**Product:** a hotel delivery robot, a self-driving indoor courier that brings orders to guests' rooms.

**Who needs it and why**
- Hotels lose staff hours to carrying small orders upstairs. The operator runs its own fleet and pays for every repair and idle day.
- Middle price class: cost counts, but not at the expense of uptime.
- 150 robots a year.

**Load**
- 30 kg in total, 15 kg on each of two shelves.
- Up to four orders, each locked away from the others, each up to 120 x 200 x 220 mm.
- Now and then one parcel of 250 x 200 x 220 mm.
- Goods at least 250 mm above the floor.
- A spilt cup (0.25 l) stays in the compartment.

**Size and mass**
- Within 600 x 600 mm and 1,300 mm high; turns in narrow corridors.
- At most 70 kg empty.

**Driving**
- At least 1 m/s on tile and carpet.
- Fully loaded on 1:12 ramps, and over 10 mm sills and lift gaps.
- Stops within 1 m from full speed, also when power fails, and then stays put on a ramp.

**People**
- Anyone nearby can stop it by hand.
- Guests lean on it and bump it; it comes back upright after a light push.
- Compartments open by themselves. A hand caught at the closing edge feels 20 N at most.
- Goods stay locked without power.

**Energy and building**
- 9 hours of normal duty; recharges unattended in 3 hours.
- The existing dock touches two contacts on the robot's front, 83 and 110 mm above the floor, and gives 13 A.
- Lifts answer by Wi-Fi and 868 MHz radio.

**Upkeep**
- One technician with hand tools changes the battery, a drive wheel, or a compartment's closure and its drive without taking the frame apart.

# The design

## What a round through the hotel asks

I take 60 kg for the robot, so 90 kg or 883 N laden.

- **Ramp 1:12:** 883 x 0.083 = 73 N. On two 140 mm wheels that is 73 x 0.07 / 2 = 2.6 N m each.
- **10 mm sill from rest:** a 75 mm castor needs 0.93 of its load as thrust. With 262 N on the front pair, that is about 240 N, or 8.5 N m a wheel for a moment.
- **Energy:** 85 W for 9 h is 765 Wh.

## A shape that can turn in a corridor

| Choice | Taken | Loses, and why |
|---|---|---|
| Plan | Round, bumpers on a 524 mm circle | A 600 mm square sweeps 849 mm when it turns |
| Drive | Two wheels on the middle line, four castors | Wheels 190 mm behind the middle make the nose sweep a 454 mm radius |
| Wheel mounting | Each on its own sprung arm | Rigid wheels hang nearly 6 mm in the air when the front castors stand on a 10 mm sill |
| Access | Four hinged doors, two a level | A shutter for each level bares two orders at once; a drawer puts 15 kg ahead of the front castors |
| Door drive | Motor inboard, with crank and link | On the hinge line, the gearbox would reach a radius of 219 mm, through a cover that ends at 213 |

From the floor up come wheels and battery, a lidar gap, two cargo levels, then computer and screen. The heavy parts lie lowest. The shelves' tops lie at 309 and 577 mm.

## Grip without robbing the castors

Bought hub motors give 5.5 N m rated and 15 peak, and carry spring-applied brakes of 4 N m. Each axle's flats are clamped in a trailing arm by a cap and two M6 screws.

The spring gives 89 N at 170 mm from the pivot, and the wheel stands at 105: 89 x 170 / 105 = 144 N. With the wheel's own weight, about 180 N rests on each tyre. The pivot lies 51 mm above the floor, so each newton of thrust adds 51 / 105 = 0.49 N of tyre load. Braking takes off as much. Over the sill this asks for a friction of 240 / (360 + 118) = 0.5. Rubber buffers come in at 7 mm up and 13 mm down.

## Castors and battery in one layer

The castors rise through wells in an 8 mm steel bottom plate and hang from two 6 mm bridges, each on three posts. The 260 mm battery lies between the bridges with 0.5 mm at each end. With the front skirt off, the nose on a block and the front bridge unbolted, it slides out forward.

## A cargo frame on four rods

Plates, spacers and slotted uprights are stacked on four M5 tie rods, so the frame needs no welding. The middle shelf, taken as a 200 mm strip over 356 mm, sees 150 x 356 / 4 = 13.4 N m and 25 MPa in 4 mm aluminium. The lowest shelf also stands on four props, which keep the laden floor off the cranks.

A divider parts each level and pulls out for a wide parcel. Lift-out trays catch spills.

## Doors that stay slim and forgive hands

The hinge line lies at a radius of 204.5 mm, 5.5 mm under the door skin's inner face. A worm motor of 1 N m turns a 24 mm arm, and a 70 mm link copies its angle to the hinge. A leaf of about 0.4 kg on a ramp needs only some 0.03 N m; the rest is there for seal and jamb friction.

A clutch slips at 1.2 N m. At the closing edge, 199 mm out, that is 6 N. The worm holds the door without a brake, and a screw head stops it at 102 degrees.

Each lock's 5 mm bolt is sprung out, so doors stay locked without power. Its bevel lets an open door be pushed shut.

## What 150 a year allows

| Pieces | Material | Process | What it asks of the shape |
|---|---|---|---|
| Shells, skirts, wheel covers, spine, brow, trays | ABS | Vacuum forming, trimming | Draft, one pull direction, bonded blocks for screws |
| Waist ring, liners, door skins and panels | ABS | Laser, hot bend | One curvature, or plain corners |
| Bottom plate, deck, bridges | Steel S235 | Laser, powder coat | Flat |
| Shelves, drive, head and waist plates, screen cradle | Aluminium 5052 | Laser, some folded | 3 or 4 mm, open folds |
| Swing arms | Aluminium 6061 | Milling | Profile cut from one side |
| Cranks | Free-cutting steel | Milling | Few set-ups |
| Hinge pins | Stainless 303 | Turning, then milled flats | Round, one head |
| Bonded blocks, saddles, lugs, skids, head, camera bezel | PA12 | Powder printing | Free form, no tool |
| Fascia | Acrylic | Laser | Flat |
| Mats, seals, jambs | EPDM | Cut sheet and profile | Constant section |

Injection tools for covers up to a metre tall would not pay back at this volume.

Bought: hub motors, wheel driver, castors, gear motors, locks, battery, computer, screen, lidar, cameras, radar, switches and fasteners.

## Power that fails safe

The battery holds 25.6 V x 30 Ah = 768 Wh. There are two red buttons, one on the back and one below the screen. Each has two closed contacts, in series with the other's, and each of these two lines feeds its own stop relay. Pressing either button cuts wheels and door motors, and the brakes set. An ideal diode keeps the charging strips dead away from the dock.

One loom rises at the back, through a grommet in every plate from the deck up. CAN runs to battery, wheels and doors; USB to cameras, lidar and radar. Wheel cables leave through the hollow axles.

## Building it and opening it again

1. Bottom plate with its skids, rear bridge, wheels, battery, front bridge, hood with boards, then the deck.
2. Skirts, wheel covers and waist.
3. The lower door drives and cargo level are built on the bench and lowered on to the rods. The upper level is stacked on them, and the head plate with the upper drives closes it.
4. Loom, computer, brow, screen, white shells, and last the spine with the head.

For service the covers come off and the rods stay tight. A door leaves by two screws inside its bay. Gear motors are unscrewed through holes in the lowest floor, under its trays, or in the top bays' ceiling, and slide out through slots in their plates. A wheel motor is held by its cap, reached from below.

## Check against the brief

| Target | Verdict |
|---|---|
| 600 x 600 x 1,300 mm | Met: 460 wide, 527 long over contacts and tail lamp, 1,140 high; turns within 529 mm |
| 70 kg | Met: 60 kg, and about 63 with the larger battery called for below |
| 30 kg, 15 a shelf | Shelf stress is low, 25 of about 160 MPa at yield; load test to be done |
| Four orders | Met: for an order 120 mm wide a tray is about 225 mm deep, with 252 mm clear over its rim |
| One wide parcel | Fits with the divider out, but stands on the tray rims in the middle and can lean about 4 degrees; pads level with the rims must carry it |
| Goods above 250 mm | Met: 309 mm |
| Spilt cup | Held on a level floor, about 0.34 l with the mat in. On a 1:12 ramp it runs over the 12 mm rim: **missed**; absorbent mats thick enough to soak up the whole cup must replace the 2 mm rubber ones, tested with 0.25 l at that slope while a full load presses on them |
| 1 m/s | Met: 1.2 m/s; rated torque gives 157 N, ample for carpet drag too |
| Ramp, laden | Met on torque: 2.6 of 5.5 N m, and on grip: a friction of 73 / (360 + 36) = 0.18 |
| 10 mm sill | To be tested; forward only, since backing unloads the tyres. A 10 mm lift gap lets a castor sink 0.3 mm; wider ones are to be tested |
| Stop in 1 m | Level: brakes give 8 / 0.07 = 114 N, so 0.57 m plus their delay. Down a 1:12 ramp full speed would take 1.6 m, so the robot slows below 0.8 m/s before each ramp on its map; at 93 kg with the larger battery that gives 0.64 x 93 / (2 x (114 - 76)) = 0.78 m plus the delay. Not yet shown for a weak brake: 10 % less torque takes 1.1 m, so least torque, delay and grip (0.38 needed) must be measured and the ramp speed set by them |
| Stays put on the ramp | Met on dry floors: 114 N against 76 at 93 kg, and nose down a friction of 76 / (360 - 37) = 0.24 |
| Stop by hand | Buttons 1,063 mm up on the back and 931 mm up in front, since the one on the back takes a reach round the robot from there; reach to be tested |
| Light push | To be tested |
| 20 N at the closing edge | 6 N by clutch setting; to be tested, as is opening unaided against seal and jambs |
| Locked without power | Met: springs hold each bolt 4 mm into its door's arm |
| 9 h | 768 / 85 = 9.0 h from a new battery, with no reserve, and 7.2 h once aged to 80 %: **missed**. With a tenth in hand, since the 85 W is a guess, it must start with 1.1 x 765 / 0.8 = 1,052 Wh, which costs height and about 3 kg; the draw is to be tested |
| 3 h charge | With its electronics on, 30 / (13 - 2.9) = 3.0 h plus the final taper would miss, so computer, screen and sensors sleep on the dock. That leaves 3 - 30 / 13 = 0.7 h for the taper and for what stays awake; to be tested (9 h take 30 Ah from a larger battery too) |
| Dock contacts | Met: strips at 83 and 110 mm |
| Lift radio | Antennas sit behind plastic; range to be tested |
| Service | All three have a way out with the rods tight; one technician must try them with hand tools |
| Price class | Not costed; to be worked out before release |

Weak spots, of which I accept the first only once it has passed its tests:

- Tyre grip is bought with castor load. Empty, a forward push of about (589 - 360) x 0.146 = 33 N at 1 m lifts the rear castors, and one from the side of about (589 - 360) x 0.085 = 19 N lifts the castors on that side. Pushed forward on its castors alone, the robot would go over somewhere below 589 x 0.146 = 86 N. So a skid under the bottom plate's front edge, and another under its rear, catch it beyond the castors. The front one touches down at 9 degrees, 97 mm ahead of where the castors stand. With the centre of mass taken as 350 mm up, the robot then bears 589 x 0.187 / 1.04 = 106 N, and falls back when let go. Sideways it heels 4 degrees on to the far tyre's edge, and bears about 589 x 0.18 / 1.03 = 103 N. The skids hang 15 mm above the floor, which leaves 5 mm over a 10 mm sill and 15 - 97 / 12 = 7 mm at a ramp's foot. Pushes, sills and the room at the dock's foot are to be tested.
- Freeing a locked door on a dead robot means taking covers off to reach the bolt's clip. This stays open: a keyed release from outside must be added, unless the buyer agrees to do without.

The absorbent mats, the larger battery, the wide parcel's pads and the outside release are not yet in the model that follows; all hold up its release.

design.py (build123d, millimetres) builds the pieces and their assembly, and ends with product, the parts list, where each made piece names the folder of its shop programs. Its other words: bodies: what moves as one, the first standing still; joins: how the copies of a body hold; joints: a tree, each at 0 in the pose drawn; holds_by: the pair that keeps a setting, or hand, or load; flexible: thin and springy; stops: copies that meet at the end of a range; loops: pins that close a linkage; rolls: how it runs on the floor; springs: their two ends; cables: drawn only; order: each copy with the way it comes from, and how far; show: about six seconds of the product at work; along: threaded on before the wire is fixed; carries: the load of its use; yearly: how many are made in a year; spec: the ratings, loads, sizes and flows of such a product; drives: what moves each axis; tools: tool points with their payload. Part 1 of 4:

FILE: design.py
"""Hotel delivery robot: a round courier on two hub motors, with four powered doors. +y is forward; azimuths run from +y toward +x."""

import functools
import math

from build123d import *


# Body and white shells
HEIGHT, BODY_R, WALL, GLUE = 1140, 213, 3, 0.1
INNER_R, SHELL_IN = BODY_R - WALL, BODY_R + GLUE
SHELL_R = SHELL_IN + WALL
TAPER_Z, TAPER_R = 880, 1000  # the body draws in above this height, on this radius
SHELL_FROM, SHELL_TO, SHELL_FOOT = 60.5, 179.8, 98
SHELL_MID = (SHELL_FROM + SHELL_TO) / 2  # the way it leaves its tool
SHELL_HEM = [(66, 257), (78, 256), (91, 250), (104, 236), (116, 210), (126, 175), (132, 138), (135, 112)]  # azimuth, height
SHELL_SHOULDER = [(60, 932), (61.2, 951), (64, 964), (69, 974)]
RELIEF_AZ, RELIEF_Z = 173.5, (224, 262, 955)  # notches under the spine that pass the leads
WAIST_SCREWS, SKIRT_SCREWS, BACK_AZ = [(67.5, 279), (122, 238)], [(138.5, 140), (165.5, 110)], 170
HOLD_AZ, HOLD_R = 86, 192  # block inside each shell, which hooks on a peg

# Fascia, screen and brow
SLOPE, FASCIA_Z, FASCIA_T = 24, 1008.5, 4  # its height on the body's axis
SCREEN_W, SCREEN_L, SCREEN_V, SCREEN_T = 166, 263, 11, 11
SCREEN_HOLES = [(x, SCREEN_V + v) for x in (-91, 91) for v in (-110, 110)]
FRONT_STOP_AT = (80, 190)  # the front stop button, on the fascia between the cradle and the brow's rim
BROW_Z, BROW_BACK, BROW_SCREW = 851.5, 44, (72, 873)
BEZEL_W, BEZEL_H, BEZEL_Z, BEZEL_BACK, BEZEL_FEET = 94, 37, 877.5, 178, (58, 180)
CAMERA_W, CAMERA_H, CAMERA_D, CAMERA_HOLES, CAMERA_PLUG = 80, 22, 22, 45, 32
BROW_TILT, BASE_TILT, PROJECTOR_X, PROJECTOR_D = 45, 60, -10, 12  # the brow's camera looks down, the base's up
USB_SLOT = (14, 8)  # passes a USB-C plug's 12.35 x 6.5 overmould
TRIPOD_D, TRIPOD_PITCH = 6.35, 1.27  # 1/4-20 UNC socket under each camera

# Spine and head
SPINE_Y, SPINE_FOOT, SPINE_TOP, SPINE_REF, SPINE_DRAFT, SPINE_CORNER = -240, 126, 1094, -206, 8, 12
SPINE_HALF, SPINE_SWELL, SPINE_NECK, SWELL_FROM, SWELL_AT = 62, 71, 63, 600, 1000
SPINE_RIM = [(-208.4, 100), (-208.4, 650), (-206.4, 880), (-203.8, 940), (-197.8, 1000), (-189.6, 1060), (-183.8, 1100)]  # y, z where it meets the shells
SADDLE_H, SADDLE_Y, SADDLE_SEAT = 18, -216, 5
HEAD_FRONT, HEAD_LEAN, HEAD_EDGE, HEAD_WALL, HEAD_SCREW = -183, 15, 9, 2.5, (-212, 1086)
COVE_W, COVE_Y, COVE_Z, COVE_GAP, COVE_EDGE, COVE_SAG = 116, -170, 1105, 0.6, 1.2, 2.6  # the head's foot sweeps forward into the fascia
RADAR, RADAR_AT = (40, 26, 10), (22, 170)  # looks back through the spine's wall
PAINT_T = 0.06  # what paint and the formed wall's excess add under the buttons' flanges
STOP_Z, STOP_HOLE, STOP_HEAD, STOP_RISE, STOP_TRAVEL = 1063, 22.3, 30, 22, 4
BUTTON_X, POWER_BUTTON, RESET_BUTTON = -37, (216, 16), (313, 12)  # height, barrel

# Base
SKIRT_FOOT, SKIRT_TOP, BUMPER_R, FLANK, FLANK_LONG, SEAM_Y = 30, 227, 262, 217, 520, 95
FRONT_SHOULDER, REAR_SHOULDER = (163, 0.57), (92, 0.27)  # height, fall
ARCH_X, ARCH_Z, ARCH_R = 230, 60, 91
LAMP_BAR, LAMP_STROKE, LAMP_BACK = [(137, 119), (186, 126), 11], [(190, 124), (188, 56), 7], (39, 244)
TAIL_W, TAIL_Z, TAIL_H, TAIL_END, TAIL_T = 268, 58, 18, 8.4, 5
STRIP_L, STRIP_H, STRIP_Z, STRIP_BACK, STRIP_PROUD, STRIP_CROWN, STRIP_HOLES, STRIP_THREAD = 114, 12, (83, 110), 247, 2.5, 14, 80, 9
WINDOW_W, WINDOW_H, WINDOW_Z, EYE_W, EYE_H, EYE_Z = 92, 26, 148, 13, 8, 43
WINDOW_Y, PANE_T, PANE_W, PANE_FROM, PANE_TO, CAMERA_BACK = 239, 2, 104, -24, 33, 8.5  # the pane behind the window
BLOCK_AZ, BLOCK_DEEP, BLOCK_W, BLOCK_H, COVER_LUG = (9, 61, 119, 138), 14, 30, 28, (196, 86)
BUTTRESS_X, BUTTRESS_T = 14, 8
STRAP_Y, STRAP_W, STRAP_T, STRAP_FOOT, STRAP_TRAIL = 208, 8, 1, 12, 8  # antistatic strap
SKID, SKID_AT, SKID_SINK = (50, 24, 15), (14, 236), 7  # size, place of its screws, depth of their heads
GLOW, GLOW_HOLE = (171, 146), 8

# Swivel castor
CASTOR_D = 75  # wheel diameter
CASTOR_W = 25  # tread width
CASTOR_H = 100  # from the floor to the head's top
CASTOR_OFF = 24  # axle behind the swivel axis
CASTOR_HEAD = 44  # swivel head diameter
CASTOR_CUP = 5  # height of the head's fixed cup
CASTOR_T = 2.5  # fork sheet thickness
CASTOR_STEM = 12  # diameter of the threaded stem and king pin
CASTOR_STEM_L = 25  # stem above the head
CASTOR_HUB = 29  # hub length, between the fork's legs
CASTOR_AXLE = 8  # axle diameter

# Worm gear motor
WORM_BOX_L = 46  # gearbox length
WORM_BOX_W = 32  # gearbox width
WORM_BOX_H = 25  # gearbox height
WORM_END = 14.5  # from the shaft to the gearbox's far end
WORM_MOTOR = 24.4  # motor diameter
WORM_MOTOR_L = 31  # motor length
WORM_SHAFT = 6  # output shaft's diameter
WORM_OUT = 14  # shaft beyond the mounting face
WORM_FLAT = 5.5  # shaft across its flat
WORM_FLAT_L = 11  # length of the flat
WORM_BACK = 0  # shaft beyond the other side (0 = one shaft end)
WORM_BOSS = 10  # diameter of the bush round the shaft
WORM_BOSS_H = 0.8  # height of that bush
WORM_HX = 33  # fixing holes, along the gearbox
WORM_HY = 18  # fixing holes, across
WORM_SCREW = 3  # fixing thread, metric coarse
WORM_DEEP = 5  # depth of the thread

# Chassis
PLATE_Z, PLATE_T, PLATE_IN, DECK_Z, DECK_T, DECK_R = 30, 8, 9, 218, 4, 205
PLATE_TOP, DECK_TOP = PLATE_Z + PLATE_T, DECK_Z + DECK_T
EDGE_BREAK = 0.3
POST_D, POSTS = 16, [(x, y) for y in (72, -100) for x in (154, -154)]
CASTOR_X, CASTOR_Y, CASTOR_WELL, WELL_MOUTH = 85, (170, -165), 130, 90  # each pair stands as far out as it can swivel inside its skirt
BRIDGE_T, BRIDGE_BACK, BRIDGE_EAR, BRIDGE_BOLTS = 6, 37, 10, [(150, -36), (0, 12), (-150, -36)]  # from the line of its castors
BRIDGE_TOP, BRIDGE_TO = CASTOR_H + BRIDGE_T, CASTOR_Y[0] + CASTOR_HEAD / 2
BATTERY, BATTERY_Y, PAD_T, HANDLE_Z, BATTERY_SOCKET_Z, DATA_X = (180, 260, 77), sum(CASTOR_Y) / 2, 3, 31, 56, 34
TRAY_W, TRAY_L, TRAY_T, TRAY_Z, TRAY_BOLTS, TRAY_SINK = 176, 250, 4, 75, (70, 80), 11.3
TRAY_TOP = TRAY_Z + TRAY_T
HOOD_T, HOOD_L, HOOD_X, HOOD_FOOT, HOOD_Z, HOOD_BOLTS = 2, 166, 92, 113, 158, (105, 60)
LIDAR_Y, LIDAR_D, LIDAR_HOLES, FAN_Y, FAN_HOLES, DRIVER_Y, DRIVER, DRIVER_HOLES = 160, 44, 48, 40, 50, -109, (150, 90, 31), (162, 60)
COLLAR_D, COLLAR_BORE, COLLAR_H = 92, 80, 5
LOOM_Y, LOOM_D, LOOM_HOLE, LOOM_BORE, GROMMET_D, GROMMET_LIP = -178, 25, 35, 28, 42, 2.2
PEG_D, PEG_L, LOOM_PEG = 7.1, 15, (26, LOOM_Y)  # M4 clinch standoffs that serve as pegs and props

# Wheels and suspension
# Each wheel has a trailing arm of its own. Its pivot lies low and far ahead, so a newton of thrust adds 0.49 N to the tyre's load, and one of braking takes off as little.
# The buffers come in early: a push from the side heels the body 4 degrees, and then it stands on the tyre's outer edge.
TYRE_D, TYRE_W, WHEEL_X, AXLE_D, AXLE_AF, AXLE_IN, AXLE_BORE = 140, 45, 190, 15, 12, 72, 7.5
AXLE_Z, BRAKE_D, BRAKE_T = TYRE_D / 2, 90, 18
ARM_X, ARM_W, ARM_L, ARM_RISE, ARM_BOSS, ARM_SLOPE, ARM_TOP, ARM_TIP, ARM_END = 132, 24, 105, 19, 12, 20, 41, 24, 190  # the axle lies ARM_RISE above the shaft
SHAFT_Z, BUMP, DROOP = AXLE_Z - ARM_RISE, 3.8, 7.1  # 7 mm up and 13 mm down at the wheel, before the buffers give
CAP_T, CAP_L, CAP_HOLES, CAP_GAP, GROOVE_W, GROOVE_R = 8, 52, 34, 0.4, AXLE_D + 0.2, 3
SHAFT_D, SHAFT_HEAD, JOURNAL_D, JOURNAL_PLAY, SHAFT_PLAY, SHAFT_PIN, ARM_BUSH_D = 20, 3, 16, 0.04, 0.2, 5, 18
PILLOW_T, PILLOW_L, PILLOW_H, PILLOW_HOLES, PILLOW_THREAD = 34, 40, 26, (18, 28), 16
PILLOW_X, SHAFT_L = ARM_X + ARM_W / 2 + 1 + PILLOW_T / 2, ARM_W + PILLOW_T + 2 + SHAFT_PLAY  # with a bush's flange on each side of the block
SPRING_U, SPRING_D, SPRING_WIRE, SPRING_COILS, SPRING_FREE = 170, 34, 3.5, 14, 143  # 89 N as fitted: 180 N on each tyre, and 10 N more for each mm that it rises
SEAT_D, SEAT_T, SPIGOT_D, SEAT_H, SEAT_SINK, STEM_D, STEM_CONE, STEM_THREAD = 36, 3, 26.5, 14, 13.5, 20, 6, 16
BUFFER_D, BUFFER_H = 20, 15
BUFFER_Y = round(ARM_L + BUFFER_D / 2 - (ARM_TIP / math.cos(math.radians(DROOP)) + SHAFT_Z - PLATE_TOP - BUFFER_H) / math.tan(math.radians(DROOP)), 1)
SPRING_Z = SHAFT_Z + ARM_TOP + SEAT_T
SPRING_L = DECK_Z - SEAT_T - SPRING_Z
BUMP_Z = SHAFT_Z + (SPRING_U + SPIGOT_D / 2 - 1) * math.sin(math.radians(BUMP)) + (ARM_TOP + SEAT_H) * math.cos(math.radians(BUMP))
STEM_L = round(DECK_Z - BUMP_Z - BUFFER_H, 1)

# Waist and cargo frame; the upper level mirrors the lower about the doors' split
SPLIT_Z, WAIST_Z, WAIST_T, RING_TOP, RING_AZ, GAP_AZ = 575, 257, 3, 298.5, 130, 72
DRIVE_Z, DRIVE_T, FLOOR_Z, SHELF_T, FRAME_R, SHELF_R, DRIVE_R, NOSE_AZ = 290, 3, 305, 4, 200, 206, 208, 64
FLOOR_TOP, DRIVE_TOP = FLOOR_Z + SHELF_T, DRIVE_Z + DRIVE_T
HEAD_TOP, CEILING_Z, MIDDLE_Z = 2 * SPLIT_Z - DRIVE_Z, 2 * SPLIT_Z - FLOOR_TOP, SPLIT_Z - SHELF_T / 2
LEVEL_H = MIDDLE_Z - FLOOR_TOP
RODS, ROD_L, ROD_HOLE, UPRIGHT = [(178, 55), (-178, 55), (95, -160), (-95, -160)], 660, 5.5, 20
LUG_W, LUG_END, LUG_DROP, CLINCH_HOLE, STANDOFF_HOLE, STANDOFF_L = 16, 8, 17, 5.4, 4.2, 8
LINER_X, LINER_BACK, LINER_FRONT, LINER_R, TAB_L, TAB_H, TAB_Y = 165.5, -148.5, 96, 117, 30, 1.8, 20
GUIDE, GUIDE_WALL, GUIDE_FROM, GUIDE_TO, DIVIDER_TO = 8, 2, -146, 180, 190
DETENT_Y, DETENT_HOLE, DETENT_H, DETENT_LAND, TONGUE_L, TONGUE_H = 165, 4.2, 1.2, 0.8, 24, 5  # holds the divider with about 20 N
DRIP_R, DRIP_H, DRIP_T, DRIP_PLAY, DRIP_DRAFT, DRIP_RAMP, DRIP_BLEND, DRIP_CORNER = 190, 12, 1.8, 0.5, 5, 35, 5, 31
MAT_T, MAT_R, MAT_INSET, KEY_HOLE, PROP_AT = 2, 170, 7, 8, [(45, 150), (110, -60)]
DRIP_STOP, DRIP_STOP_R, DRIP_STOP_AZ = (10, 3), 182, 12  # a rubber foot on the shelf, under the tray's ramp
CRADLE_X, CRADLE_T, CRADLE_V, CRADLE_Y, CRADLE_FOOT, CRADLE_BOLTS = 125, 3, (-150, 165), (-112, 90), 149, [(x, y) for x in (-139, 139) for y in (-95, 72)]
COMPUTER, COMPUTER_Y, COMPUTER_HOLES = (130, 100, 46), -100, (144, 60)
SOUND_SLOT, SOUND_PITCH, SOUND_ROWS = (26, 4.5), 7.5, 4  # under each speaker
SPEAKER_AT, SPEAKER_HOLES, ANTENNAS = (50, 155), 33, [(170, -30), (-170, -30), (-170, -65)]

# Doors
# The hinge line lies close under the skin and close to the white shell, so that the slot between them stays narrow; the jamb fills it.
DOOR_H, DOOR_GAP, DOOR_EDGE, DOOR_OPEN, PIVOT_R, PIVOT_AZ = 272, 3, 59.2, 100, 204.5, 57.3
HEEL_AZ, HEEL_NOTCH, HEEL_R, HEEL_TO, NOSE_R, LOBE_R = 56, 1.2, 12, 160, 5.1, 6.5  # the skin's heel turns over the middle shelf, and through a slot in the end shelf
RIB_T, RIB_IN, RIB_BOSS, RIB_INSET, PANEL_T, PANEL_AZ, STILE_AZ, SWEEP_R = 8, 196, 5.4, 8.5, 2, (0.5, 50), (3.5, 49), 28
CATCH_AZ, CATCH_H, CATCH_PLAY, CATCH_CORNER = 0.6, 40, 2, 0.8  # a tab on the door's panel stands before the divider
PIN_D, PIN_PLAY, PIN_FLAT, PIN_FLAT_L, PIN_LEAD, PIN_HEAD, PIN_FACE, BUSH_D, BUSH_FLANGE = 5, 0.04, 2, 7, 0.5, 10, 2.5, 6, 10
SPUR_L, SPUR_W, SPUR_ROOM, DOOR_STOP, DOOR_STOP_AT = 24, 8, 10, 102, 20  # a spur on the drive arm meets a screw's head in the shelf
SPUR_ROOT, ROOT_FLAT, ROOT_FROM, ROOT_TO = 14, 9, -16, 9  # the spur is wider where its screw goes through
STUD_D, STUD_PRESS, STUD_BELOW, STUD_COLLAR, SHOULDER_L, CLIP_T = 8, 0.04, 7.5, (10, 7), 10, 0.7
JAMB_R, JAMB_FROM, JAMB_LEG, JAMB_GRIP = 12.5, 59, 2, 8
JAMB_NOSE = [(11.3, 9.7), (8, 8.2), (7.6, 9), (11.9, 11.2), (13.5, 8), (18, 7.6)]  # its lip and its seat on the shell, along the skin and outward from the hinge line
CRANK_Z, CRANK_L, CRANK_T, CRANK_HUB, CRANK_H, CRANK_TIP, CRANK_SHUT = 294.6, 24, 5, 5.2, 9.2, 5.5, 297
SCALLOP_D, SCALLOP_DEEP, SCALLOP_TO = 16, 1.2, 64  # room for each crank and its set screw, inside the waist ring and the brow, from the hinge to this azimuth
SCALLOP_R, SCALLOP_Z = INNER_R + SCALLOP_DEEP - SCALLOP_D / 2, CRANK_Z - SCALLOP_DEEP
LINK_L, LINK_T, LINK_WAY, LINK_PIN, LINK_PLAY, LINK_KEY, MOTOR_SLOT, MOTOR_WAY = 70, 1.5, 160, 5, 0.25, 10, 7, 70
SWITCH_R, SWITCH_PAST = 20, 13  # the crank's edge comes over the end switch 2 degrees before the door is open
SHUT_R, SHUT_AZ, SHUT_D, SHUT_PITCH, SHUT_L, SHUT_HOLE = 202, 27, 8, 1, 30, 8.5  # the shut door's drive arm covers the whole of its face, 1 mm away
BOLT_FLANGE, GUARD_BORE, GUARD_MOUTH, GUARD_LIP, GUARD_WALL, GUARD_LEGS, GUARD_PLAY = 11, 11.8, 9.6, 1.1, 2.2, 20, 0.3
CLUTCH_D, CLUTCH_H, CLUTCH_FLANGE, CLUTCH_LINING, CLUTCH_ARM, CLUTCH_PLAY = 16, 9.6, 1.2, 0.5, 4, 0.06
DISC_T, DISC_FREE, DISC_H = 0.6, 1.05, 0.72  # DIN 2093 B 16; pressed down to this height it gives 410 N, and the clutch slips at 1.2 N m
BUSHING_D, BUSHING_PITCH = 8, 0.75  # fine thread of the clutch hubs and the locks
LOCK_AZ, LOCK_R, LOCK_D, LOCK_L, LOCK_NOSE, LOCK_FLATS, LOCK_FLOAT = 22, 201.5, 16, 24, 6, 7, 0.4
BOLT_D, BOLT_IN, BOLT_OUT, BOLT_STROKE, BOLT_BEVEL, BOLT_BUSH, RELEASE_AT, RELEASE_D = 5, 8, 24, 5, 4.5, 7, 11.5, 4
CLUTCH_Z = CRANK_Z + CRANK_T - CLUTCH_ARM - CLUTCH_LINING - CLUTCH_FLANGE
PIN_L = FLOOR_TOP + 1 - CRANK_Z  # below its head
MOTOR_HOLES = [(WORM_END - WORM_BOX_L / 2 + a * WORM_HX / 2, b * WORM_HY / 2) for a in (-1, 1) for b in (-1, 1)]  # along and across the gearbox

# Boards: size, holes, and each socket's place on the edge with the way it faces
BOARD_T, BOARD_R, VOLTS = 1.6, 2, 25.6
POWER_Y, POWER_SIZE, POWER_HOLES = 34, (176, 96), [(x, y) for x in (-74, -14, 74) for y in (-43, 43)]
POWER_PORTS = {"battery": (14, 48, 90), "charge": (50, 48, 90), "drive": (-88, 22, 180), "driver": (-88, 5, 180), "upper doors": (-88, -10, 180), "lower doors": (-88, -28, 180),
               "link": (88, -28, 0), "computer": (88, -6, 0), "stop": (88, 10, 0), "switch": (88, 26, 0), "gauge": (88, 36, 0)}
CONTROL_Y, CONTROL_SIZE, CONTROL_HOLES = -52, (176, 56), [(-72, -23), (72, -23), (-72, 23), (72, 23), (0, 23)]
CONTROL_PORTS = {"link": (88, 4, 0), "front lamps": (-88, 16, 180), "dock": (-88, 1, 180), "fan": (-88, -13, 180), "usb": (-54, -28, 270), "can": (-34, -28, 270),
                 "speakers": (-14, -28, 270), "rear lamps": (10, -28, 270), "spine lamp": (30, -28, 270), "reset": (50, -28, 270)}
DOOR_BOARD_Y, DOOR_BOARD_SIZE, DOOR_STANDOFF_L, DOOR_BOARD_HOLES = 26, (96, 86), 10, [(x, y) for x in (-42, 42) for y in (-38, 38)]
DOOR_PORTS = {"bus": (0, -43, 270), **{f"{name} {k}": (48 * s, y, 90 - 90 * s) for k, s in ((1, 1), (2, -1)) for name, y in (("lock", 27), ("motor", 14), ("open", 0), ("shut", -15))}}

CLEAR = {3: 3.4, 4: 4.5, 5: 5.5, 6: 6.6, 8: 9, 12: 13}
BUTTON_HEAD = {3: (5.7, 1.65, 2), 4: (7.6, 2.2, 2.5), 5: (9.5, 2.75, 3), 6: (10.5, 3.3, 4), 8: (14, 4.4, 5)}  # across, high, key
CAP_HEAD = {3: (5.5, 3, 2.5), 4: (7, 4, 3), 5: (8.5, 5, 4), 6: (10, 6, 5), 8: (13, 8, 6)}
SIDES = (1, -1)
UP = (Align.CENTER, Align.CENTER, Align.MIN)
DOWN = (Align.CENTER, Align.CENTER, Align.MAX)


def sin(a):
    return math.sin(math.radians(a))


def cos(a):
    return math.cos(math.radians(a))


def polar(r, az, z=0):
    return Vector(r * sin(az), r * cos(az), z)


def heading(angle, length=1):
    return Vector(cos(angle), sin(angle)) * length


def facing(at, way, x=None):
    """A place whose z points this way."""
    return Location(Plane(origin=at, z_dir=way, x_dir=x))


def radial(r, az, z, out=1):
    return facing(polar(r, az, z), polar(out, az), polar(1, az + 90))


def corners(x, y):
    return [(a * x, b * y) for b in SIDES for a in SIDES]


def grid(pitch_x, pitch_y, x=0, y=0):
    return [(x + a, y + b) for a, b in corners(pitch_x / 2, pitch_y / 2)]


def ease(u):
    u = min(max(u, 0), 1)
    return u * u * (3 - 2 * u)


def beside(line, by):
    """The corners of a polyline that runs this far to the left of the given one."""
    line = [Vector(p) for p in line]
    left = [Vector(0, 0, 1).cross(b - a).normalized() for a, b in zip(line, line[1:])]
    return [p + (m + n) * (by / (1 + m.dot(n))) for p, m, n in zip(line, left[:1] + left, left + left[-1:])]


def bent_section(line, t, r):
    """The section of a sheet t thick, bent along this middle line with the inside radius r."""
    left, right, line = beside(line, t / 2), beside(line, -t / 2), [Vector(p) for p in line]
    with BuildSketch() as section:
        Polygon(*right, *left[::-1], align=None)
        for k in range(1, len(line) - 1):
            turns_left = (line[k] - line[k - 1]).cross(line[k + 1] - line[k]).Z > 0
            for corner, inside in ((left[k], turns_left), (right[k], not turns_left)):
                fillet(section.vertices().sort_by_distance(corner)[0], r if inside else r + t)
    return section.sketch


def sector(r0, r1, az0, az1):
    """Part of a ring about the body's axis."""
    with BuildSketch() as ring:
        with BuildLine():
            for r in (r0, r1):
                ThreePointArc(*[polar(r, az) for az in (az0, (az0 + az1) / 2, az1)])
            for az in (az0, az1):
                Line(polar(r0, az), polar(r1, az))
        make_face()
    return ring.sketch


def taper(a, ra, b, rb):
    """Two circles and their tangents."""
    a, b = Vector(a), Vector(b)
    way = math.degrees(math.atan2((b - a).Y, (b - a).X))
    open_by = math.degrees(math.acos((ra - rb) / (b - a).length))
    with BuildSketch() as shape:
        with BuildLine():
            back = ThreePointArc(*[a + heading(way + t, ra) for t in (open_by, 180, -open_by)])
            front = ThreePointArc(*[b + heading(way + t, rb) for t in (open_by, 0, -open_by)])
            Line(back @ 0, front @ 0)
            Line(back @ 1, front @ 1)
        make_face()
    return shape.sketch


def prism(sketch, y0, y1):
    """An outline in x and z, drawn out along y."""
    with BuildPart() as solid:
        with BuildSketch(Plane.XZ.offset(-y1)):
            add(sketch)
        extrude(amount=y1 - y0)
    return solid.part


def oval(w, h, z, play=0):
    with BuildSketch() as shape:
        with Locations((0, z)):
            SlotOverall(w - 2 * play, h - 2 * play)
    return shape.sketch


# ---------------------------------------------------------------- the body's skin

def body_radius(z, r=BODY_R):
    rise = max(z - TAPER_Z, 0)
    return BODY_R - TAPER_R + math.sqrt((TAPER_R + r - BODY_R) ** 2 - rise ** 2)


@functools.cache
def barrel(r, seam=180, foot=60):
    """The body as one solid of revolution, with the radius r at its straight part."""
    with BuildPart() as solid:
        with BuildSketch(Plane((0, 0, 0), polar(1, seam), polar(1, seam + 90))):
            with BuildLine():
                crown = CenterArc((BODY_R - TAPER_R, TAPER_Z), TAPER_R + r - BODY_R, 0, 15)
                Polyline(crown @ 1, (0, (crown @ 1).Y), (0, foot), (r, foot), crown @ 0)
            make_face()
        revolve(axis=Axis.Z)
    return solid.part


FASCIA = Plane((0, 0, FASCIA_Z), (1, 0, 0), (0, sin(SLOPE), cos(SLOPE)))


def rim(az, r, below=0):
    """Where the body's skin meets the fascia's plane, or one that lies below it."""
    z = FASCIA_Z
    for _ in range(8):
        z = FASCIA_Z - below / cos(SLOPE) - body_radius(z, r) * cos(az) * sin(SLOPE) / cos(SLOPE)
    return polar(body_radius(z, r), az, z)


def shell_outline():
    """A white shell's trim line, as seen along the way it leaves its tool."""
    def seen(az, z, r=SHELL_R):
        return body_radius(z, r) * sin(SHELL_MID - az), z
    middle = SHELL_R - WALL / 2
    with BuildSketch() as outline:
        with BuildLine():
            hem = Spline(*[seen(*p) for p in SHELL_HEM])
            heel = Spline(hem @ 1, seen(141, SHELL_FOOT), tangents=(hem % 1, (-1, 0)))
            toe = Spline(seen(SHELL_FROM - 0.5, WAIST_Z + 12), hem @ 0, tangents=((-0.1, -1), hem % 0))
            top = Spline(*[seen(*p) for p in SHELL_SHOULDER], *[seen(az, rim(az, middle).Z, middle) for az in range(78, 175, 12)])
            (low, high, upper), edge = RELIEF_Z, seen(RELIEF_AZ, 0)[0]
            FilletPolyline((-SHELL_R, low), (edge, low), (edge, high), (-SHELL_R, high), radius=10)
            FilletPolyline((-SHELL_R, upper), (edge + 5, upper), top @ 1, radius=10)
            Polyline(heel @ 1, (-SHELL_R, SHELL_FOOT), (-SHELL_R, low))
            Line((-SHELL_R, high), (-SHELL_R, upper))
            Polyline(top @ 0, (SHELL_R, (top @ 0).Y), (SHELL_R, (toe @ 0).Y), toe @ 0)
        make_face()
    return outline.sketch


LUG_Z = [z - LUG_DROP for z in (FLOOR_Z, MIDDLE_Z, CEILING_Z)]
SHELL_HOLES = [*WAIST_SCREWS, *SKIRT_SCREWS, *[(BACK_AZ, z) for z in LUG_Z]]
SHELL_PLANE = SHELL_R * cos(SHELL_MID - SHELL_FROM)


@functools.cache
def make_right_shell():
    outside, inside, outline = barrel(SHELL_R, 270), barrel(SHELL_IN, 270, 50), shell_outline()
    with BuildPart() as shell:
        add(outside)
        add(inside, mode=Mode.SUBTRACT)
        with BuildSketch(Plane.YZ.offset(SHELL_PLANE)):
            add(outline)
        extrude(amount=SHELL_R, mode=Mode.INTERSECT)
        with Locations(*[radial(SHELL_R, az - SHELL_MID + 90, z) for az, z in SHELL_HOLES]):
            Hole(CLEAR[4] / 2, 2 * WALL)
    return shell.part


def make_left_shell():
    right = make_right_shell()
    with BuildPart() as shell:
        add(right)
        mirror(about=Plane.XZ, mode=Mode.REPLACE)
    return shell.part


BROW_EDGE = FASCIA.offset(-FASCIA_T - 0.3)


def scallops():
    """The plan of both cranks' room in a cover's inner face."""
    with BuildSketch() as plan:
        with BuildLine() as path:
            CenterArc((0, 0), SCALLOP_R, 90 - SCALLOP_TO, SCALLOP_TO - PIVOT_AZ)
        SlotArc(path.edge(), SCALLOP_D)
        mirror(about=Plane.YZ)
    return plan.sketch


def make_brow():
    outside, inside, window = barrel(BODY_R), barrel(INNER_R, foot=50), prism(oval(BEZEL_W, BEZEL_H, BEZEL_Z), BROW_BACK, BUMPER_R)
    room = scallops()
    with BuildPart() as brow:
        with Locations((0, BROW_BACK, BROW_Z)):
            Box(2 * BUMPER_R, BODY_R, HEIGHT - BROW_Z, align=(Align.CENTER, Align.MIN, Align.MIN))
        split(bisect_by=BROW_EDGE, keep=Keep.BOTTOM)
        add(outside, mode=Mode.INTERSECT)
        add([inside, window], mode=Mode.SUBTRACT)
        with BuildSketch(Plane.XY.offset(BROW_Z)):
            add(room)
        extrude(amount=2 * SPLIT_Z - SCALLOP_Z - BROW_Z, mode=Mode.SUBTRACT)
        with Locations(*[radial(BODY_R, s * BROW_SCREW[0], BROW_SCREW[1]) for s in SIDES]):
            CounterSinkHole(CLEAR[4] / 2, 4.5, 2 * WALL, 90)
    return brow.part


def make_fascia():
    edge = [FASCIA.to_local_coords(rim(az, BODY_R - 0.3 - 1.2 * ease((abs(az) - 70) / 100))) for az in range(-180, 180, 15)]
    with BuildPart() as fascia:
        with BuildSketch():
            with BuildLine():
                Spline(*[(p.X, p.Y) for p in edge], periodic=True)
            make_face()
            with Locations((0, SCREEN_V)):
                RectangleRounded(SCREEN_W + 0.6, SCREEN_L + 0.6, 1, mode=Mode.SUBTRACT)
            with Locations(FRONT_STOP_AT):
                Circle(STOP_HOLE / 2, mode=Mode.SUBTRACT)
        extrude(amount=-FASCIA_T)
    return fascia.part


# A camera's place: the middle of its glass, looking along z, its underside at -y.
HEAD_CAMERA = facing((0, HEAD_FRONT - 25 * sin(HEAD_LEAN) / cos(HEAD_LEAN) + 0.5, SPINE_TOP + 25), (0, cos(HEAD_LEAN), sin(HEAD_LEAN)), (-1, 0, 0))
BROW_CAMERA = facing((0, 208, 880), (0, cos(BROW_TILT), -sin(BROW_TILT)), (-1, 0, 0))
BASE_WINDOW = facing((0, WINDOW_Y, WINDOW_Z), (0, cos(BASE_TILT), sin(BASE_TILT)), (-1, 0, 0))
BASE_CAMERA = BASE_WINDOW * Pos(0, 0, -CAMERA_BACK)
CAMERA_SCREWS = [Location((s * CAMERA_HOLES / 2, 0, -CAMERA_D - 4), (180, 0, 0)) for s in SIDES]


def usb_slot(camera):
    """The way for the plug through the floor of a camera's pocket."""
    with BuildPart() as way:
        with BuildSketch(Plane(camera).offset(-CAMERA_D)):
            with Locations((CAMERA_PLUG, 0)):
                SlotOverall(*USB_SLOT, rotation=90)
        extrude(amount=-5)
    return way.part


def make_camera_bezel():
    socket_way = usb_slot(BROW_CAMERA)
    plug, skin, behind = prism(oval(BEZEL_W, BEZEL_H, BEZEL_Z, 0.15), BODY_R - 20, BUMPER_R), barrel(BODY_R + 0.2), barrel(INNER_R - GLUE)
    with BuildPart() as bezel:
        with Locations((0, BEZEL_BACK, BEZEL_Z - BEZEL_H / 2 - 4)):
            Box(BEZEL_W + 6, 40, 54, align=(Align.CENTER, Align.MIN, Align.MIN))
        with Locations((0, BEZEL_FEET[1] - 7, HEAD_TOP)):
            Box(2 * BEZEL_FEET[0] + 14, 22, 5, align=(Align.CENTER, Align.MIN, Align.MIN))
        add(behind, mode=Mode.INTERSECT)
        add(plug & skin)
        seat = Plane(BROW_CAMERA)
        with BuildSketch(seat.offset(-CAMERA_D)):
            SlotOverall(CAMERA_W + 0.6, CAMERA_H + 0.6)
        extrude(amount=3 * CAMERA_D, mode=Mode.SUBTRACT)
        with BuildSketch(seat.offset(-4)):  # the scoop that frees the view to the sides
            SlotOverall(CAMERA_W - 2, CAMERA_H - 2)
        with BuildSketch(seat.offset(16)):
            SlotOverall(BEZEL_W - 2, CAMERA_H)
        loft(mode=Mode.SUBTRACT)
        with BuildSketch(seat.offset(-CAMERA_D - 4)):
            Rectangle(2 * BEZEL_W - 88, 60)
        extrude(amount=-30, mode=Mode.SUBTRACT)
        with Locations(*[BROW_CAMERA * p for p in CAMERA_SCREWS]):
            Hole(CLEAR[3] / 2, 5)
        add(socket_way, mode=Mode.SUBTRACT)
        with Locations(*[(s * BEZEL_FEET[0], BEZEL_FEET[1], HEAD_TOP + 5) for s in SIDES]):
            Hole(CLEAR[4] / 2, 5)
    return bezel.part


def spine_half(z):
    if z < SWELL_AT:
        return SPINE_HALF + (SPINE_SWELL - SPINE_HALF) * ease((z - SWELL_FROM) / (SWELL_AT - SWELL_FROM))
    return SPINE_SWELL - (SPINE_SWELL - SPINE_NECK) * ((z - SWELL_AT) / (SPINE_TOP - SWELL_AT)) ** 2


def spine_x(half, y, inset=0):
    return half + (y - SPINE_REF) * sin(SPINE_DRAFT) / cos(SPINE_DRAFT) - inset / cos(SPINE_DRAFT)


def spine_section(half, inset, to, front_corner=0):
    """The spine's plan, from its back face to y = to."""
    back = SPINE_Y + inset
    with BuildSketch() as section:
        Polygon(*[(s * spine_x(half, y, inset), y) for s, y in ((1, back), (1, to), (-1, to), (-1, back))], align=None)
        if front_corner:
            fillet(section.vertices().group_by(Axis.Y)[-1], front_corner)
        fillet(section.vertices().group_by(Axis.Y)[0], SPINE_CORNER - inset)
    return section.sketch


@functools.cache
def spine_body(inset, to):
    rows = [Pos(0, 0, z) * spine_section(spine_half(z), inset, to) for z in range(SPINE_FOOT - 50, HEIGHT, 50)]
    with BuildPart() as solid:
        loft(rows)
    return solid.part


def spine_wall(z, y, side, inset=0):
    """A place on the spine's flank, or this far under it, looking out."""
    lean = (spine_half(z - 1) - spine_half(z + 1)) / 2 * cos(SPINE_DRAFT)
    return facing((side * spine_x(spine_half(z), y), y, z), (side * cos(SPINE_DRAFT), -sin(SPINE_DRAFT), lean)) * Pos(0, 0, -inset)


SPINE_FIXINGS = [(z, SADDLE_Y) for z in LUG_Z] + [HEAD_SCREW[::-1]]
SPINE_SCREWS = [spine_wall(z, y, s) for z, y in SPINE_FIXINGS for s in SIDES]
SPINE_HOLES = [(0, STOP_Z, STOP_HOLE), *[(BUTTON_X, z, d + 0.2) for z, d in (POWER_BUTTON, RESET_BUTTON)]]


def make_spine():
    outside, inside = spine_body(0, -172), spine_body(WALL, -168)
    with BuildPart() as spine:
        with BuildSketch(Plane.YZ):
            Polygon(*SPINE_RIM, (SPINE_Y - 5, SPINE_RIM[-1][1]), (SPINE_Y - 5, SPINE_RIM[0][1]), align=None)
            with Locations((0, (SPINE_FOOT + SPINE_TOP) / 2)):
                Rectangle(600, SPINE_TOP - SPINE_FOOT, mode=Mode.INTERSECT)
        extrude(amount=100, both=True)
        add(outside, mode=Mode.INTERSECT)
        add(inside, mode=Mode.SUBTRACT)
        with Locations(*SPINE_SCREWS):
            CounterSinkHole(CLEAR[3] / 2, 3.4, 2 * WALL, 90)
        for x, z, d in SPINE_HOLES:
            with Locations(facing((x, SPINE_Y, z), (0, -1, 0))):
                Hole(d / 2, 2 * WALL)
    return spine.part


HEAD_CAMERA_SCREW = HEAD_CAMERA * facing((0, -CAMERA_H / 2 - 4, -CAMERA_D / 2), (0, -1, 0))


def head_body(inset):
    foot, top = SPINE_TOP + 0.3 - inset, HEIGHT - inset
    rows = [Pos(0, 0, z) * spine_section(SPINE_NECK - (z - SPINE_TOP) / 10, inset, HEAD_FRONT - inset - (z - SPINE_TOP) * sin(HEAD_LEAN) / cos(HEAD_LEAN), 12 - inset) for z in (foot, top)]
    with BuildPart() as solid:
        loft(rows, ruled=True)
        fillet(solid.faces().sort_by(Axis.Z)[-1].edges(), HEAD_EDGE - inset)
    return solid.part


def head_cove():
    """The blend from the head's face down to the fascia, over which it hovers."""
    def over(y):
        return Vector(y, FASCIA_Z + COVE_GAP - y * sin(SLOPE) / cos(SLOPE))
    back = HEAD_FRONT - 6
    toe, top = over(COVE_Y) + Vector(0, COVE_EDGE), Vector(HEAD_FRONT - (COVE_Z - SPINE_TOP) * sin(HEAD_LEAN) / cos(HEAD_LEAN), COVE_Z)
    with BuildPart() as cove:
        with BuildSketch(Plane.YZ):
            with BuildLine():
                SagittaArc(toe, top, COVE_SAG)
                Polyline(top, (back, COVE_Z), over(back), over(COVE_Y), toe)
            make_face()
        extrude(amount=COVE_W / 2, both=True)
        with BuildSketch():
            with Locations((0, COVE_Y + 0.5)):
                RectangleRounded(COVE_W - 1, 4 * SPINE_CORNER, SPINE_CORNER, align=(Align.CENTER, Align.MAX))
        extrude(amount=HEIGHT, mode=Mode.INTERSECT)
    return cove.part


def make_head():
    outside, room, within, cove = head_body(0), head_body(HEAD_WALL), head_body(1), head_cove()
    spine_room, socket_way = spine_body(WALL + 0.2, -168), usb_slot(HEAD_CAMERA)
    with BuildPart() as holder:  # the camera's pocket
        with BuildSketch(Plane(HEAD_CAMERA).offset(-CAMERA_D - 2.5)):
            with Locations((0, 1)):
                Rectangle(CAMERA_W + 6, CAMERA_H + 10)
        extrude(amount=CAMERA_D + 5)
        add(within, mode=Mode.INTERSECT)
    with BuildPart() as lugs:  # they reach down into the spine
        with Locations(*[(s * (SPINE_NECK - 2), HEAD_SCREW[0], HEAD_SCREW[1] - 6) for s in SIDES]):
            Box(20, 16, SPINE_TOP - HEAD_SCREW[1] + 7, align=UP)
        add(spine_room, mode=Mode.INTERSECT)
    with BuildPart() as roots:
        with Locations(*[(s * (SPINE_NECK - 2), HEAD_SCREW[0], SPINE_TOP + 0.6) for s in SIDES]):
            Box(20, 16, 4, align=UP)
        add(within, mode=Mode.INTERSECT)
    with BuildPart() as head:
        add([outside, cove])
        add(room, mode=Mode.SUBTRACT)
        add([holder.part, roots.part, lugs.part])
        with BuildSketch(Plane(HEAD_CAMERA).offset(-CAMERA_D)):
            SlotOverall(CAMERA_W + 0.6, CAMERA_H + 0.2)
        extrude(amount=2 * CAMERA_D, mode=Mode.SUBTRACT)
        with Locations(HEAD_CAMERA_SCREW):
            Hole(TRIPOD_D / 2 + 0.3, 5)
        add(socket_way, mode=Mode.SUBTRACT)
        with Locations(*[spine_wall(HEAD_SCREW[1], HEAD_SCREW[0], s, WALL + 0.2) for s in SIDES]):
            Hole(2, 7)
    return head.part


def saddle(z):
    """Clamps the shells' rear edges to a shelf's lugs and carries the spine."""
    plan = spine_section(spine_half(z - SADDLE_H / 2), WALL + GLUE, -200)
    with BuildPart() as block:
        with BuildSketch():
            add(plan)
            Circle(SHELL_R, mode=Mode.SUBTRACT)
            with Locations((0, -215)):
                RectangleRounded(44, 32, 4, mode=Mode.SUBTRACT)  # way for the leads
        extrude(amount=SADDLE_H / 2, both=True)
        with Locations(*[radial(SHELL_R + SADDLE_SEAT + 20, s * BACK_AZ, 0) for s in SIDES]):
            CounterBoreHole(CLEAR[4] / 2, 4.5, 20, 30)
        with Locations(*[Pos(0, 0, -z) * spine_wall(z, SADDLE_Y, s, WALL + 0.3) for s in SIDES]):
            Hole(2, 7)
    return block.part


def make_spine_saddle():
    return saddle(LUG_Z[0])


def make_upper_spine_saddle():
    return saddle(LUG_Z[2])


def make_spine_lens():
    plan = spine_section(SPINE_HALF, WALL + GLUE, -200)
    with BuildPart() as lens:
        with BuildSketch():
            add(plan)
            Circle(SHELL_R + 0.5, mode=Mode.SUBTRACT)
        extrude(amount=5)
    return lens.part


def bonded_block(r, deep, high, wide=20):
    """A block whose face at the origin fits the inside of a cover of radius r; it lies toward -y."""
    with BuildPart() as block:
        with BuildSketch():
            with Locations((0, -r)):
                Circle(r - GLUE)
            with Locations((0, -deep)):
                RectangleRounded(wide, 2 * deep, 3, align=(Align.CENTER, Align.MIN), mode=Mode.INTERSECT)
        extrude(amount=high)
    return block.part


def make_skirt_block():
    body = bonded_block(BUMPER_R - WALL, BLOCK_DEEP + 8, BLOCK_H, BLOCK_W)
    with BuildPart() as block:
        add(body)
        with Locations((0, 0, 0)):
            Box(BLOCK_W + 2, 6, 5, align=UP, mode=Mode.SUBTRACT)  # clears the skirt's turned-in edge
        with Locations(facing((0, -BLOCK_DEEP, 0), (0, 0, -1))):
            Hole(2.5, 9)
    return block.part


def make_screw_block():
    body = bonded_block(INNER_R, 11, 16)
    with BuildPart() as block:
        add(body)
        with Locations(facing((0, 0, 8), (0, 1, 0))):
            Hole(2.5, 12)
    return block.part


def make_shell_block():
    body = bonded_block(SHELL_IN, SHELL_IN - HOLD_R + 8, 16)
    with BuildPart() as block:
        add(body)
        with Locations(under(0, HOLD_R - SHELL_IN, 0)):
            CounterSinkHole(PEG_D / 2 + 0.2, PEG_D / 2 + 1.2, None, 90)
    return block.part


# ---------------------------------------------------------------- the base's skin

def bumper(az):
    """The bumper's plan: the swept circle at both ends, blended into flat flanks."""
    flank = 1 / math.hypot(sin(az) / FLANK, cos(az) / FLANK_LONG)
    return (BUMPER_R ** -30 + flank ** -30) ** (-1 / 30)


def bumper_normal(az):
    return Vector(0, 0, 1).cross(polar(bumper(az + 0.5), az + 0.5) - polar(bumper(az - 0.5), az - 0.5)).normalized()


def skirt_profile(az, inset):
    """The skirt's section at this azimuth, from its hem up to its lip."""
    rear = ease((abs((az + 180) % 360 - 180) - 76) / 28)
    high, fall = (a + (b - a) * rear for a, b in zip(FRONT_SHOULDER, REAR_SHOULDER))
    r = bumper(az)
    line = beside([(r - 18, 8), (r, SKIRT_FOOT + 6), (r, high - fall * (r - BODY_R)), (BODY_R, high), (BODY_R, SKIRT_TOP - 3.5), (BODY_R - 28, SKIRT_TOP + 18)], inset)
    skew = inset * (1 / bumper_normal(az).dot(polar(1, az)) - 1)
    line = [p - Vector(skew * (k < 3), 0) for k, p in enumerate(line)]
    ledge = math.hypot(1, fall) * (r - BODY_R)
    place = [polar(p.X, az, p.Y) for p in line]
    edges, last = [], place[0]
    for k, blend in enumerate(((6, 7), (12, 0.35 * ledge), (0.25 * ledge, 8 - 3 * rear), (4, 4)), 1):
        tighter = -inset * math.tan(math.radians((line[k] - line[k - 1]).get_signed_angle(line[k + 1] - line[k])) / 2)
        tighter *= min(1, ledge / 15) if k in (2, 3) else 1
        a, b = (place[k] + (place[k + way] - place[k]).normalized() * (far - tighter) for way, far in zip((-1, 1), blend))
        edges += [Edge.make_line(last, a), Edge.make_bezier(a, place[k], b)]
        last = b
    return edges + [Edge.make_line(last, place[-1])]


def skirt_body(az0, az1, inset, wall=None):
    """The skirt between two azimuths: a wall, or solid toward the axis."""
    rows = []
    for az in range(az0, az1 + 1, 4):
        outer = skirt_profile(az, inset)
        a, b = outer[0] @ 0, outer[-1] @ 1
        inner = skirt_profile(az, inset + wall) if wall else [Edge.make_line(polar(40, az, a.Z), polar(40, az, b.Z))]
        rows.append(Wire([*outer, Edge.make_line(b, inner[-1] @ 1), *inner[::-1], Edge.make_line(inner[0] @ 0, a)]))
    return Solid.make_loft(rows)


def lamp_outline(side, play=0):
    bars = [taper((side * a[0], a[1]), w / 2 - play, (side * b[0], b[1]), w / 2 - play) for a, b, w in (LAMP_BAR, LAMP_STROKE)]
    with BuildSketch() as outline:
        add(bars)
    return outline.sketch


def tail_outline(play=0):
    x, end, middle = TAIL_W / 2 - play, TAIL_END / 2 - play, TAIL_H / 2 - play
    with BuildSketch() as outline:
        with BuildLine():
            for s in SIDES:
                ThreePointArc((-x, TAIL_Z + s * end), (0, TAIL_Z + s * middle), (x, TAIL_Z + s * end))
                Line((s * x, TAIL_Z - end), (s * x, TAIL_Z + end))
        make_face()
        fillet(outline.vertices(), end - 0.5)
    return outline.sketch


def front_openings():
    return [lamp_outline(1), lamp_outline(-1), *[oval(STRIP_L, STRIP_H, z, -0.3) for z in STRIP_Z], oval(EYE_W, EYE_H, EYE_Z), oval(WINDOW_W, WINDOW_H, WINDOW_Z)]


def make_front_skirt():
    wall, openings = skirt_body(-72, 72, 0, WALL), [prism(o, 150, 300) for o in front_openings()]
    with BuildPart() as skirt:
        with Locations((0, SEAM_Y, SKIRT_FOOT)):
            Box(600, 300, SKIRT_TOP - SKIRT_FOOT, align=(Align.CENTER, Align.MIN, Align.MIN))
        add(wall, mode=Mode.INTERSECT)
        add(openings, mode=Mode.SUBTRACT)
    return skirt.part


REAR_HOLES = [radial(BODY_R, s * az, z) for az, z in SKIRT_SCREWS for s in SIDES]


def make_rear_skirt():
    wall, opening = skirt_body(108, 252, 0, WALL), prism(tail_outline(), -300, -150)
    with BuildPart() as skirt:
        with Locations((0, -SEAM_Y, SKIRT_FOOT)):
            Box(600, 300, SKIRT_TOP - SKIRT_FOOT, align=(Align.CENTER, Align.MAX, Align.MIN))
        add(wall, mode=Mode.INTERSECT)
        add(opening, mode=Mode.SUBTRACT)
        with Locations(*REAR_HOLES):
            Hole(CLEAR[4] / 2, 2 * WALL)
    return skirt.part


def arch(inset):
    line = beside([(150, ARCH_R + 2), (FLANK - 2, ARCH_R), (ARCH_X, ARCH_R - 22), (ARCH_X, 0)], -inset)
    with BuildPart() as solid:
        with BuildSketch(Plane.XZ.shift_origin((0, 0, ARCH_Z))):
            with BuildLine():
                FilletPolyline(*line, radius=16 - inset)
                Polyline(line[-1], (line[0].X, 0), line[0])
            make_face()
        revolve(axis=Axis((0, 0, ARCH_Z), (1, 0, 0)))
    return solid.part


def flank(inset):
    """The right side of the base, solid toward the axis."""
    return skirt_body(50, 130, inset).fuse(arch(inset))


@functools.cache
def make_right_wheel_cover():
    outside, inside = flank(0), flank(WALL)
    with BuildPart() as cover:
        with Locations((180, 0, SKIRT_FOOT)):
            Box(60, 2 * SEAM_Y - 1, SKIRT_TOP - SKIRT_FOOT, align=(Align.MIN, Align.CENTER, Align.MIN))
        add(outside, mode=Mode.INTERSECT)
        add(inside, mode=Mode.SUBTRACT)
    return cover.part


def make_left_wheel_cover():
    right = make_right_wheel_cover()
    with BuildPart() as cover:
        add(right)
        mirror(about=Plane.YZ, mode=Mode.REPLACE)
    return cover.part

@functools.cache
def make_leading_lug():
    room = flank(WALL + GLUE)
    with BuildPart() as lug:
        with Locations((COVER_LUG[0] - 7, COVER_LUG[1], PLATE_TOP)):
            Box(30, 14, 14, align=(Align.MIN, Align.CENTER, Align.MIN))
        add(room, mode=Mode.INTERSECT)
        with Locations(under(*COVER_LUG, PLATE_TOP)):
            Hole(2.5, 9)
    return lug.part


def make_trailing_lug():
    leading = make_leading_lug()
    with BuildPart() as lug:
        add(leading)
        mirror(about=Plane.XZ, mode=Mode.REPLACE)
    return lug.part


LENS_BACKS = [radial(LAMP_BACK[1], s * LAMP_BACK[0], 0) for s in SIDES]


@functools.cache
def make_right_lens():
    """Lies on its flat back."""
    skin, window = (LENS_BACKS[0].inverse() * solid for solid in (skirt_body(22, 58, -0.6), prism(lamp_outline(1, 0.15), 150, 300)))
    with BuildPart() as lens:
        add(window)
        add(skin, mode=Mode.INTERSECT)
        split(bisect_by=Plane.XY)
    return lens.part


def make_left_lens():
    right = make_right_lens()
    with BuildPart() as lens:
        add(right)
        mirror(about=Plane.YZ, mode=Mode.REPLACE)
    return lens.part


TAIL_OUT = BUMPER_R + 0.5
TAIL_IN = TAIL_OUT - TAIL_T


def make_tail_lens():
    """Cut flat and bent hot, so its edges run toward the body's axis."""
    plan, outline = sector(TAIL_IN, TAIL_OUT, 140, 220), tail_outline(0.2)
    with BuildPart() as rays:
        for y in (BUMPER_R - 60, BUMPER_R + 10):
            with BuildSketch(Plane.XZ.offset(y)):
                with BuildLine():
                    for edge in outline.edges():
                        Spline(*[(y * p.X / math.sqrt(BUMPER_R ** 2 - p.X ** 2), p.Y) for p in (edge @ (k / 8) for k in range(9))])
                make_face()
        loft(ruled=True)
    with BuildPart() as lens:
        extrude(plan, 2 * TAIL_Z, dir=(0, 0, 1))
        add(rays.part, mode=Mode.INTERSECT)
    return lens.part


def make_base_window():
    """A pane of infrared-clear acrylic, formed to the inside of the skirt's shoulder; z is the way the camera looks."""
    wall = BASE_WINDOW.inverse() * skirt_body(-20, 20, WALL + GLUE, PANE_T)
    with BuildPart() as pane:
        with Locations((0, PANE_FROM, 0)):
            Box(PANE_W, PANE_TO - PANE_FROM, 80, align=(Align.CENTER, Align.MIN, Align.CENTER))
        add(wall, mode=Mode.INTERSECT)
    return pane.part


STRIP_R = BUMPER_R + STRIP_PROUD


def make_charging_strip():
    """Stands on its back face, its crown toward +z."""
    with BuildPart() as strip:
        with BuildSketch(Plane.YZ):
            with Locations((0, STRIP_R - STRIP_BACK - STRIP_CROWN)):
                Circle(STRIP_CROWN)
                Rectangle(2 * STRIP_CROWN, 2 * STRIP_CROWN, align=(Align.CENTER, Align.MAX))
        revolve(axis=Axis((0, 0, -STRIP_BACK), (0, 1, 0)))
        with BuildSketch():
            SlotOverall(STRIP_L, STRIP_H)
        extrude(amount=30, mode=Mode.INTERSECT)
        with Locations(*[facing((s * STRIP_HOLES / 2, 0, 0), (0, 0, -1)) for s in SIDES]):
            Hole(2, STRIP_THREAD)
    return strip.part


CARRIER_Y, SLEEVE_D = STRIP_BACK - 4, 7


def make_contact_carrier():
    """Insulates the charging strips and carries the base camera."""
    pockets = [prism(oval(STRIP_L, STRIP_H, z, -0.2), STRIP_BACK, 300) for z in STRIP_Z]
    seat = Plane(BASE_CAMERA).offset(-CAMERA_D)
    root, tip = (seat.from_local_coords((0, v, -2)) for v in (-9, 9))
    with BuildPart() as carrier:
        with BuildSketch(Plane.XY.offset(STRIP_Z[0] - 10)):
            Circle(BUMPER_R - WALL - GLUE)
            with Locations((0, CARRIER_Y)):
                Rectangle(STRIP_L + 16, 30, align=(Align.CENTER, Align.MIN), mode=Mode.INTERSECT)
        extrude(amount=STRIP_Z[1] - STRIP_Z[0] + 19)
        add(pockets, mode=Mode.SUBTRACT)
        with BuildSketch(seat):
            Rectangle(CAMERA_HOLES + 9, CAMERA_H)
        extrude(amount=-4)
        with BuildSketch(Plane.YZ):
            Polygon((tip.Y, tip.Z), (tip.Y, tip.Z - 22), (CARRIER_Y + 1, STRIP_Z[0] + 4), (CARRIER_Y + 1, root.Z - 2), (root.Y, root.Z), align=None)
        extrude(amount=5, both=True)
        for s in SIDES:  # buttresses lead a bump into the edge of the front castor bridge
            with BuildSketch(Plane.YZ.offset(s * BUTTRESS_X)):
                Polygon((BRIDGE_TO + 0.3, CASTOR_H - 4), (CARRIER_Y + 1, STRIP_Z[0] - 10), (CARRIER_Y + 1, STRIP_Z[1]), (BRIDGE_TO + 0.3, BRIDGE_TOP + 2), align=None)
            extrude(amount=BUTTRESS_T / 2, both=True)
        with Locations(*[BASE_CAMERA * p for p in CAMERA_SCREWS]):
            Hole(CLEAR[3] / 2, 4)
        for s, d in zip(SIDES, (SLEEVE_D + 0.3, CLEAR[4])):  # under each terminal a brass sleeve takes the screw's force and the current
            with Locations(*[facing((s * STRIP_HOLES / 2, CARRIER_Y, z), (0, -1, 0)) for z in STRIP_Z]):
                Hole(d / 2, 5)
    return carrier.part


def make_waist_ring():
    plan = sector(INNER_R, BODY_R, -RING_AZ, RING_AZ)
    gap, room = sector(INNER_R - 5, BODY_R + 5, -GAP_AZ, GAP_AZ), scallops()
    with BuildPart() as ring:
        with BuildSketch(Plane.XY.offset(SKIRT_TOP)):
            add(plan)
        extrude(amount=RING_TOP - SKIRT_TOP)
        with BuildSketch(Plane.XY.offset(WAIST_Z)):  # the lidar looks out here
            add(gap)
        extrude(amount=-WAIST_Z, mode=Mode.SUBTRACT)
        with BuildSketch(Plane.XY.offset(SCALLOP_Z)):
            add(room)
        extrude(amount=RING_TOP - SCALLOP_Z, mode=Mode.SUBTRACT)
        with Locations(*[radial(BODY_R, s * az, z) for az, z in WAIST_SCREWS for s in SIDES]):
            Hole(CLEAR[4] / 2, 2 * WALL)
    return ring.part


# ---------------------------------------------------------------- doors; the origin is on the hinge line, the leaf a right one

PIVOT = polar(PIVOT_R, PIVOT_AZ)
MOTOR = PIVOT + heading(LINK_WAY, LINK_L)
LOCK, SHUT_SWITCH = polar(LOCK_R, LOCK_AZ), polar(SHUT_R, SHUT_AZ)
END_SWITCH = PIVOT + heading(CRANK_SHUT - DOOR_OPEN - SWITCH_PAST, SWITCH_R)
STOP_SCREW = PIVOT + heading(CRANK_SHUT - DOOR_STOP, DOOR_STOP_AT) + heading(CRANK_SHUT - DOOR_STOP - 90, PIN_FACE + SPUR_W + CAP_HEAD[4][0] / 2)
LINK_TIP = MOTOR + heading(CRANK_SHUT, CRANK_L)
DOOR_FROM = math.degrees(DOOR_GAP / 2 / BODY_R)
RIB_Z = DOOR_H / 2 - RIB_INSET - RIB_T / 2


def leaf(r, t, az0, az1, high, corner):
    plan = sector(r - t, r, az0, az1)
    with BuildPart() as panel:
        with BuildSketch():
            with Locations(-PIVOT):
                add(plan)
        extrude(amount=high / 2, both=True)
        fillet([e for e in panel.edges().filter_by(GeomType.LINE) if abs(e.length - t) < 0.01], corner)
    return panel.part


def make_door_skin():
    blank, heel = leaf(BODY_R, WALL, DOOR_FROM, DOOR_EDGE, DOOR_H, 3), sector(INNER_R - 1, BODY_R + 1, HEEL_AZ, DOOR_EDGE + 1)
    with BuildPart() as skin:
        add(blank)
        for s in SIDES:
            with BuildSketch(Plane.XY.offset(s * DOOR_H / 2)):
                with Locations(-PIVOT):
                    add(heel)
            extrude(amount=HEEL_NOTCH, both=True, mode=Mode.SUBTRACT)
    return skin.part


PANEL_H = DOOR_H - 2 * RIB_INSET


def make_door_panel():
    """Either shut door holds the divider in, by the tab at one end of its edge. The other door's tab lies in the notch at the other end."""
    (edge, heel), r = PANEL_AZ, RIB_IN - GLUE
    blank = leaf(r, PANEL_T, -CATCH_AZ, heel, PANEL_H, 3)
    with BuildPart() as panel:
        add(blank)
        for az, high in ((edge, PANEL_H - CATCH_H), (edge + CATCH_AZ, CATCH_H + CATCH_PLAY)):
            with BuildSketch(Plane.XY.offset(-PANEL_H / 2)):
                with Locations(-PIVOT):
                    add(sector(r - PANEL_T - 1, r + 1, -CATCH_AZ - 1, az))
            extrude(amount=high, mode=Mode.SUBTRACT)
        corners = panel.edges().filter_by(lambda e: abs(e.length - PANEL_T) < 0.01 and e.geom_type == GeomType.LINE)
        fillet([e for e in corners if e.center().X < -PIVOT.X / 2 and e.center().Z < PANEL_H / 2 - CATCH_H / 2], CATCH_CORNER)
    return panel.part


STILE_W, STILE_L = INNER_R - GLUE - RIB_IN, 2 * RIB_Z - RIB_T - 2 * GLUE


def make_door_stile():
    """Two close the box of skin, panel and arms, so that a door locked at one end can't be twisted open at the other."""
    with BuildPart() as stile:
        with BuildSketch():
            Rectangle(STILE_W, STILE_L)
        extrude(amount=WALL / 2, both=True)
    return stile.part


def hinge_arm(to):
    plan = sector(RIB_IN, INNER_R - GLUE, 3, to)
    with BuildPart() as arm:
        with BuildSketch():
            with Locations(-PIVOT):
                add(plan)
        extrude(amount=RIB_T / 2, both=True)
    return arm.part


ARM_SCREW = facing(heading(CRANK_SHUT - 90, PIN_FACE + SPUR_ROOT), heading(CRANK_SHUT - 90))
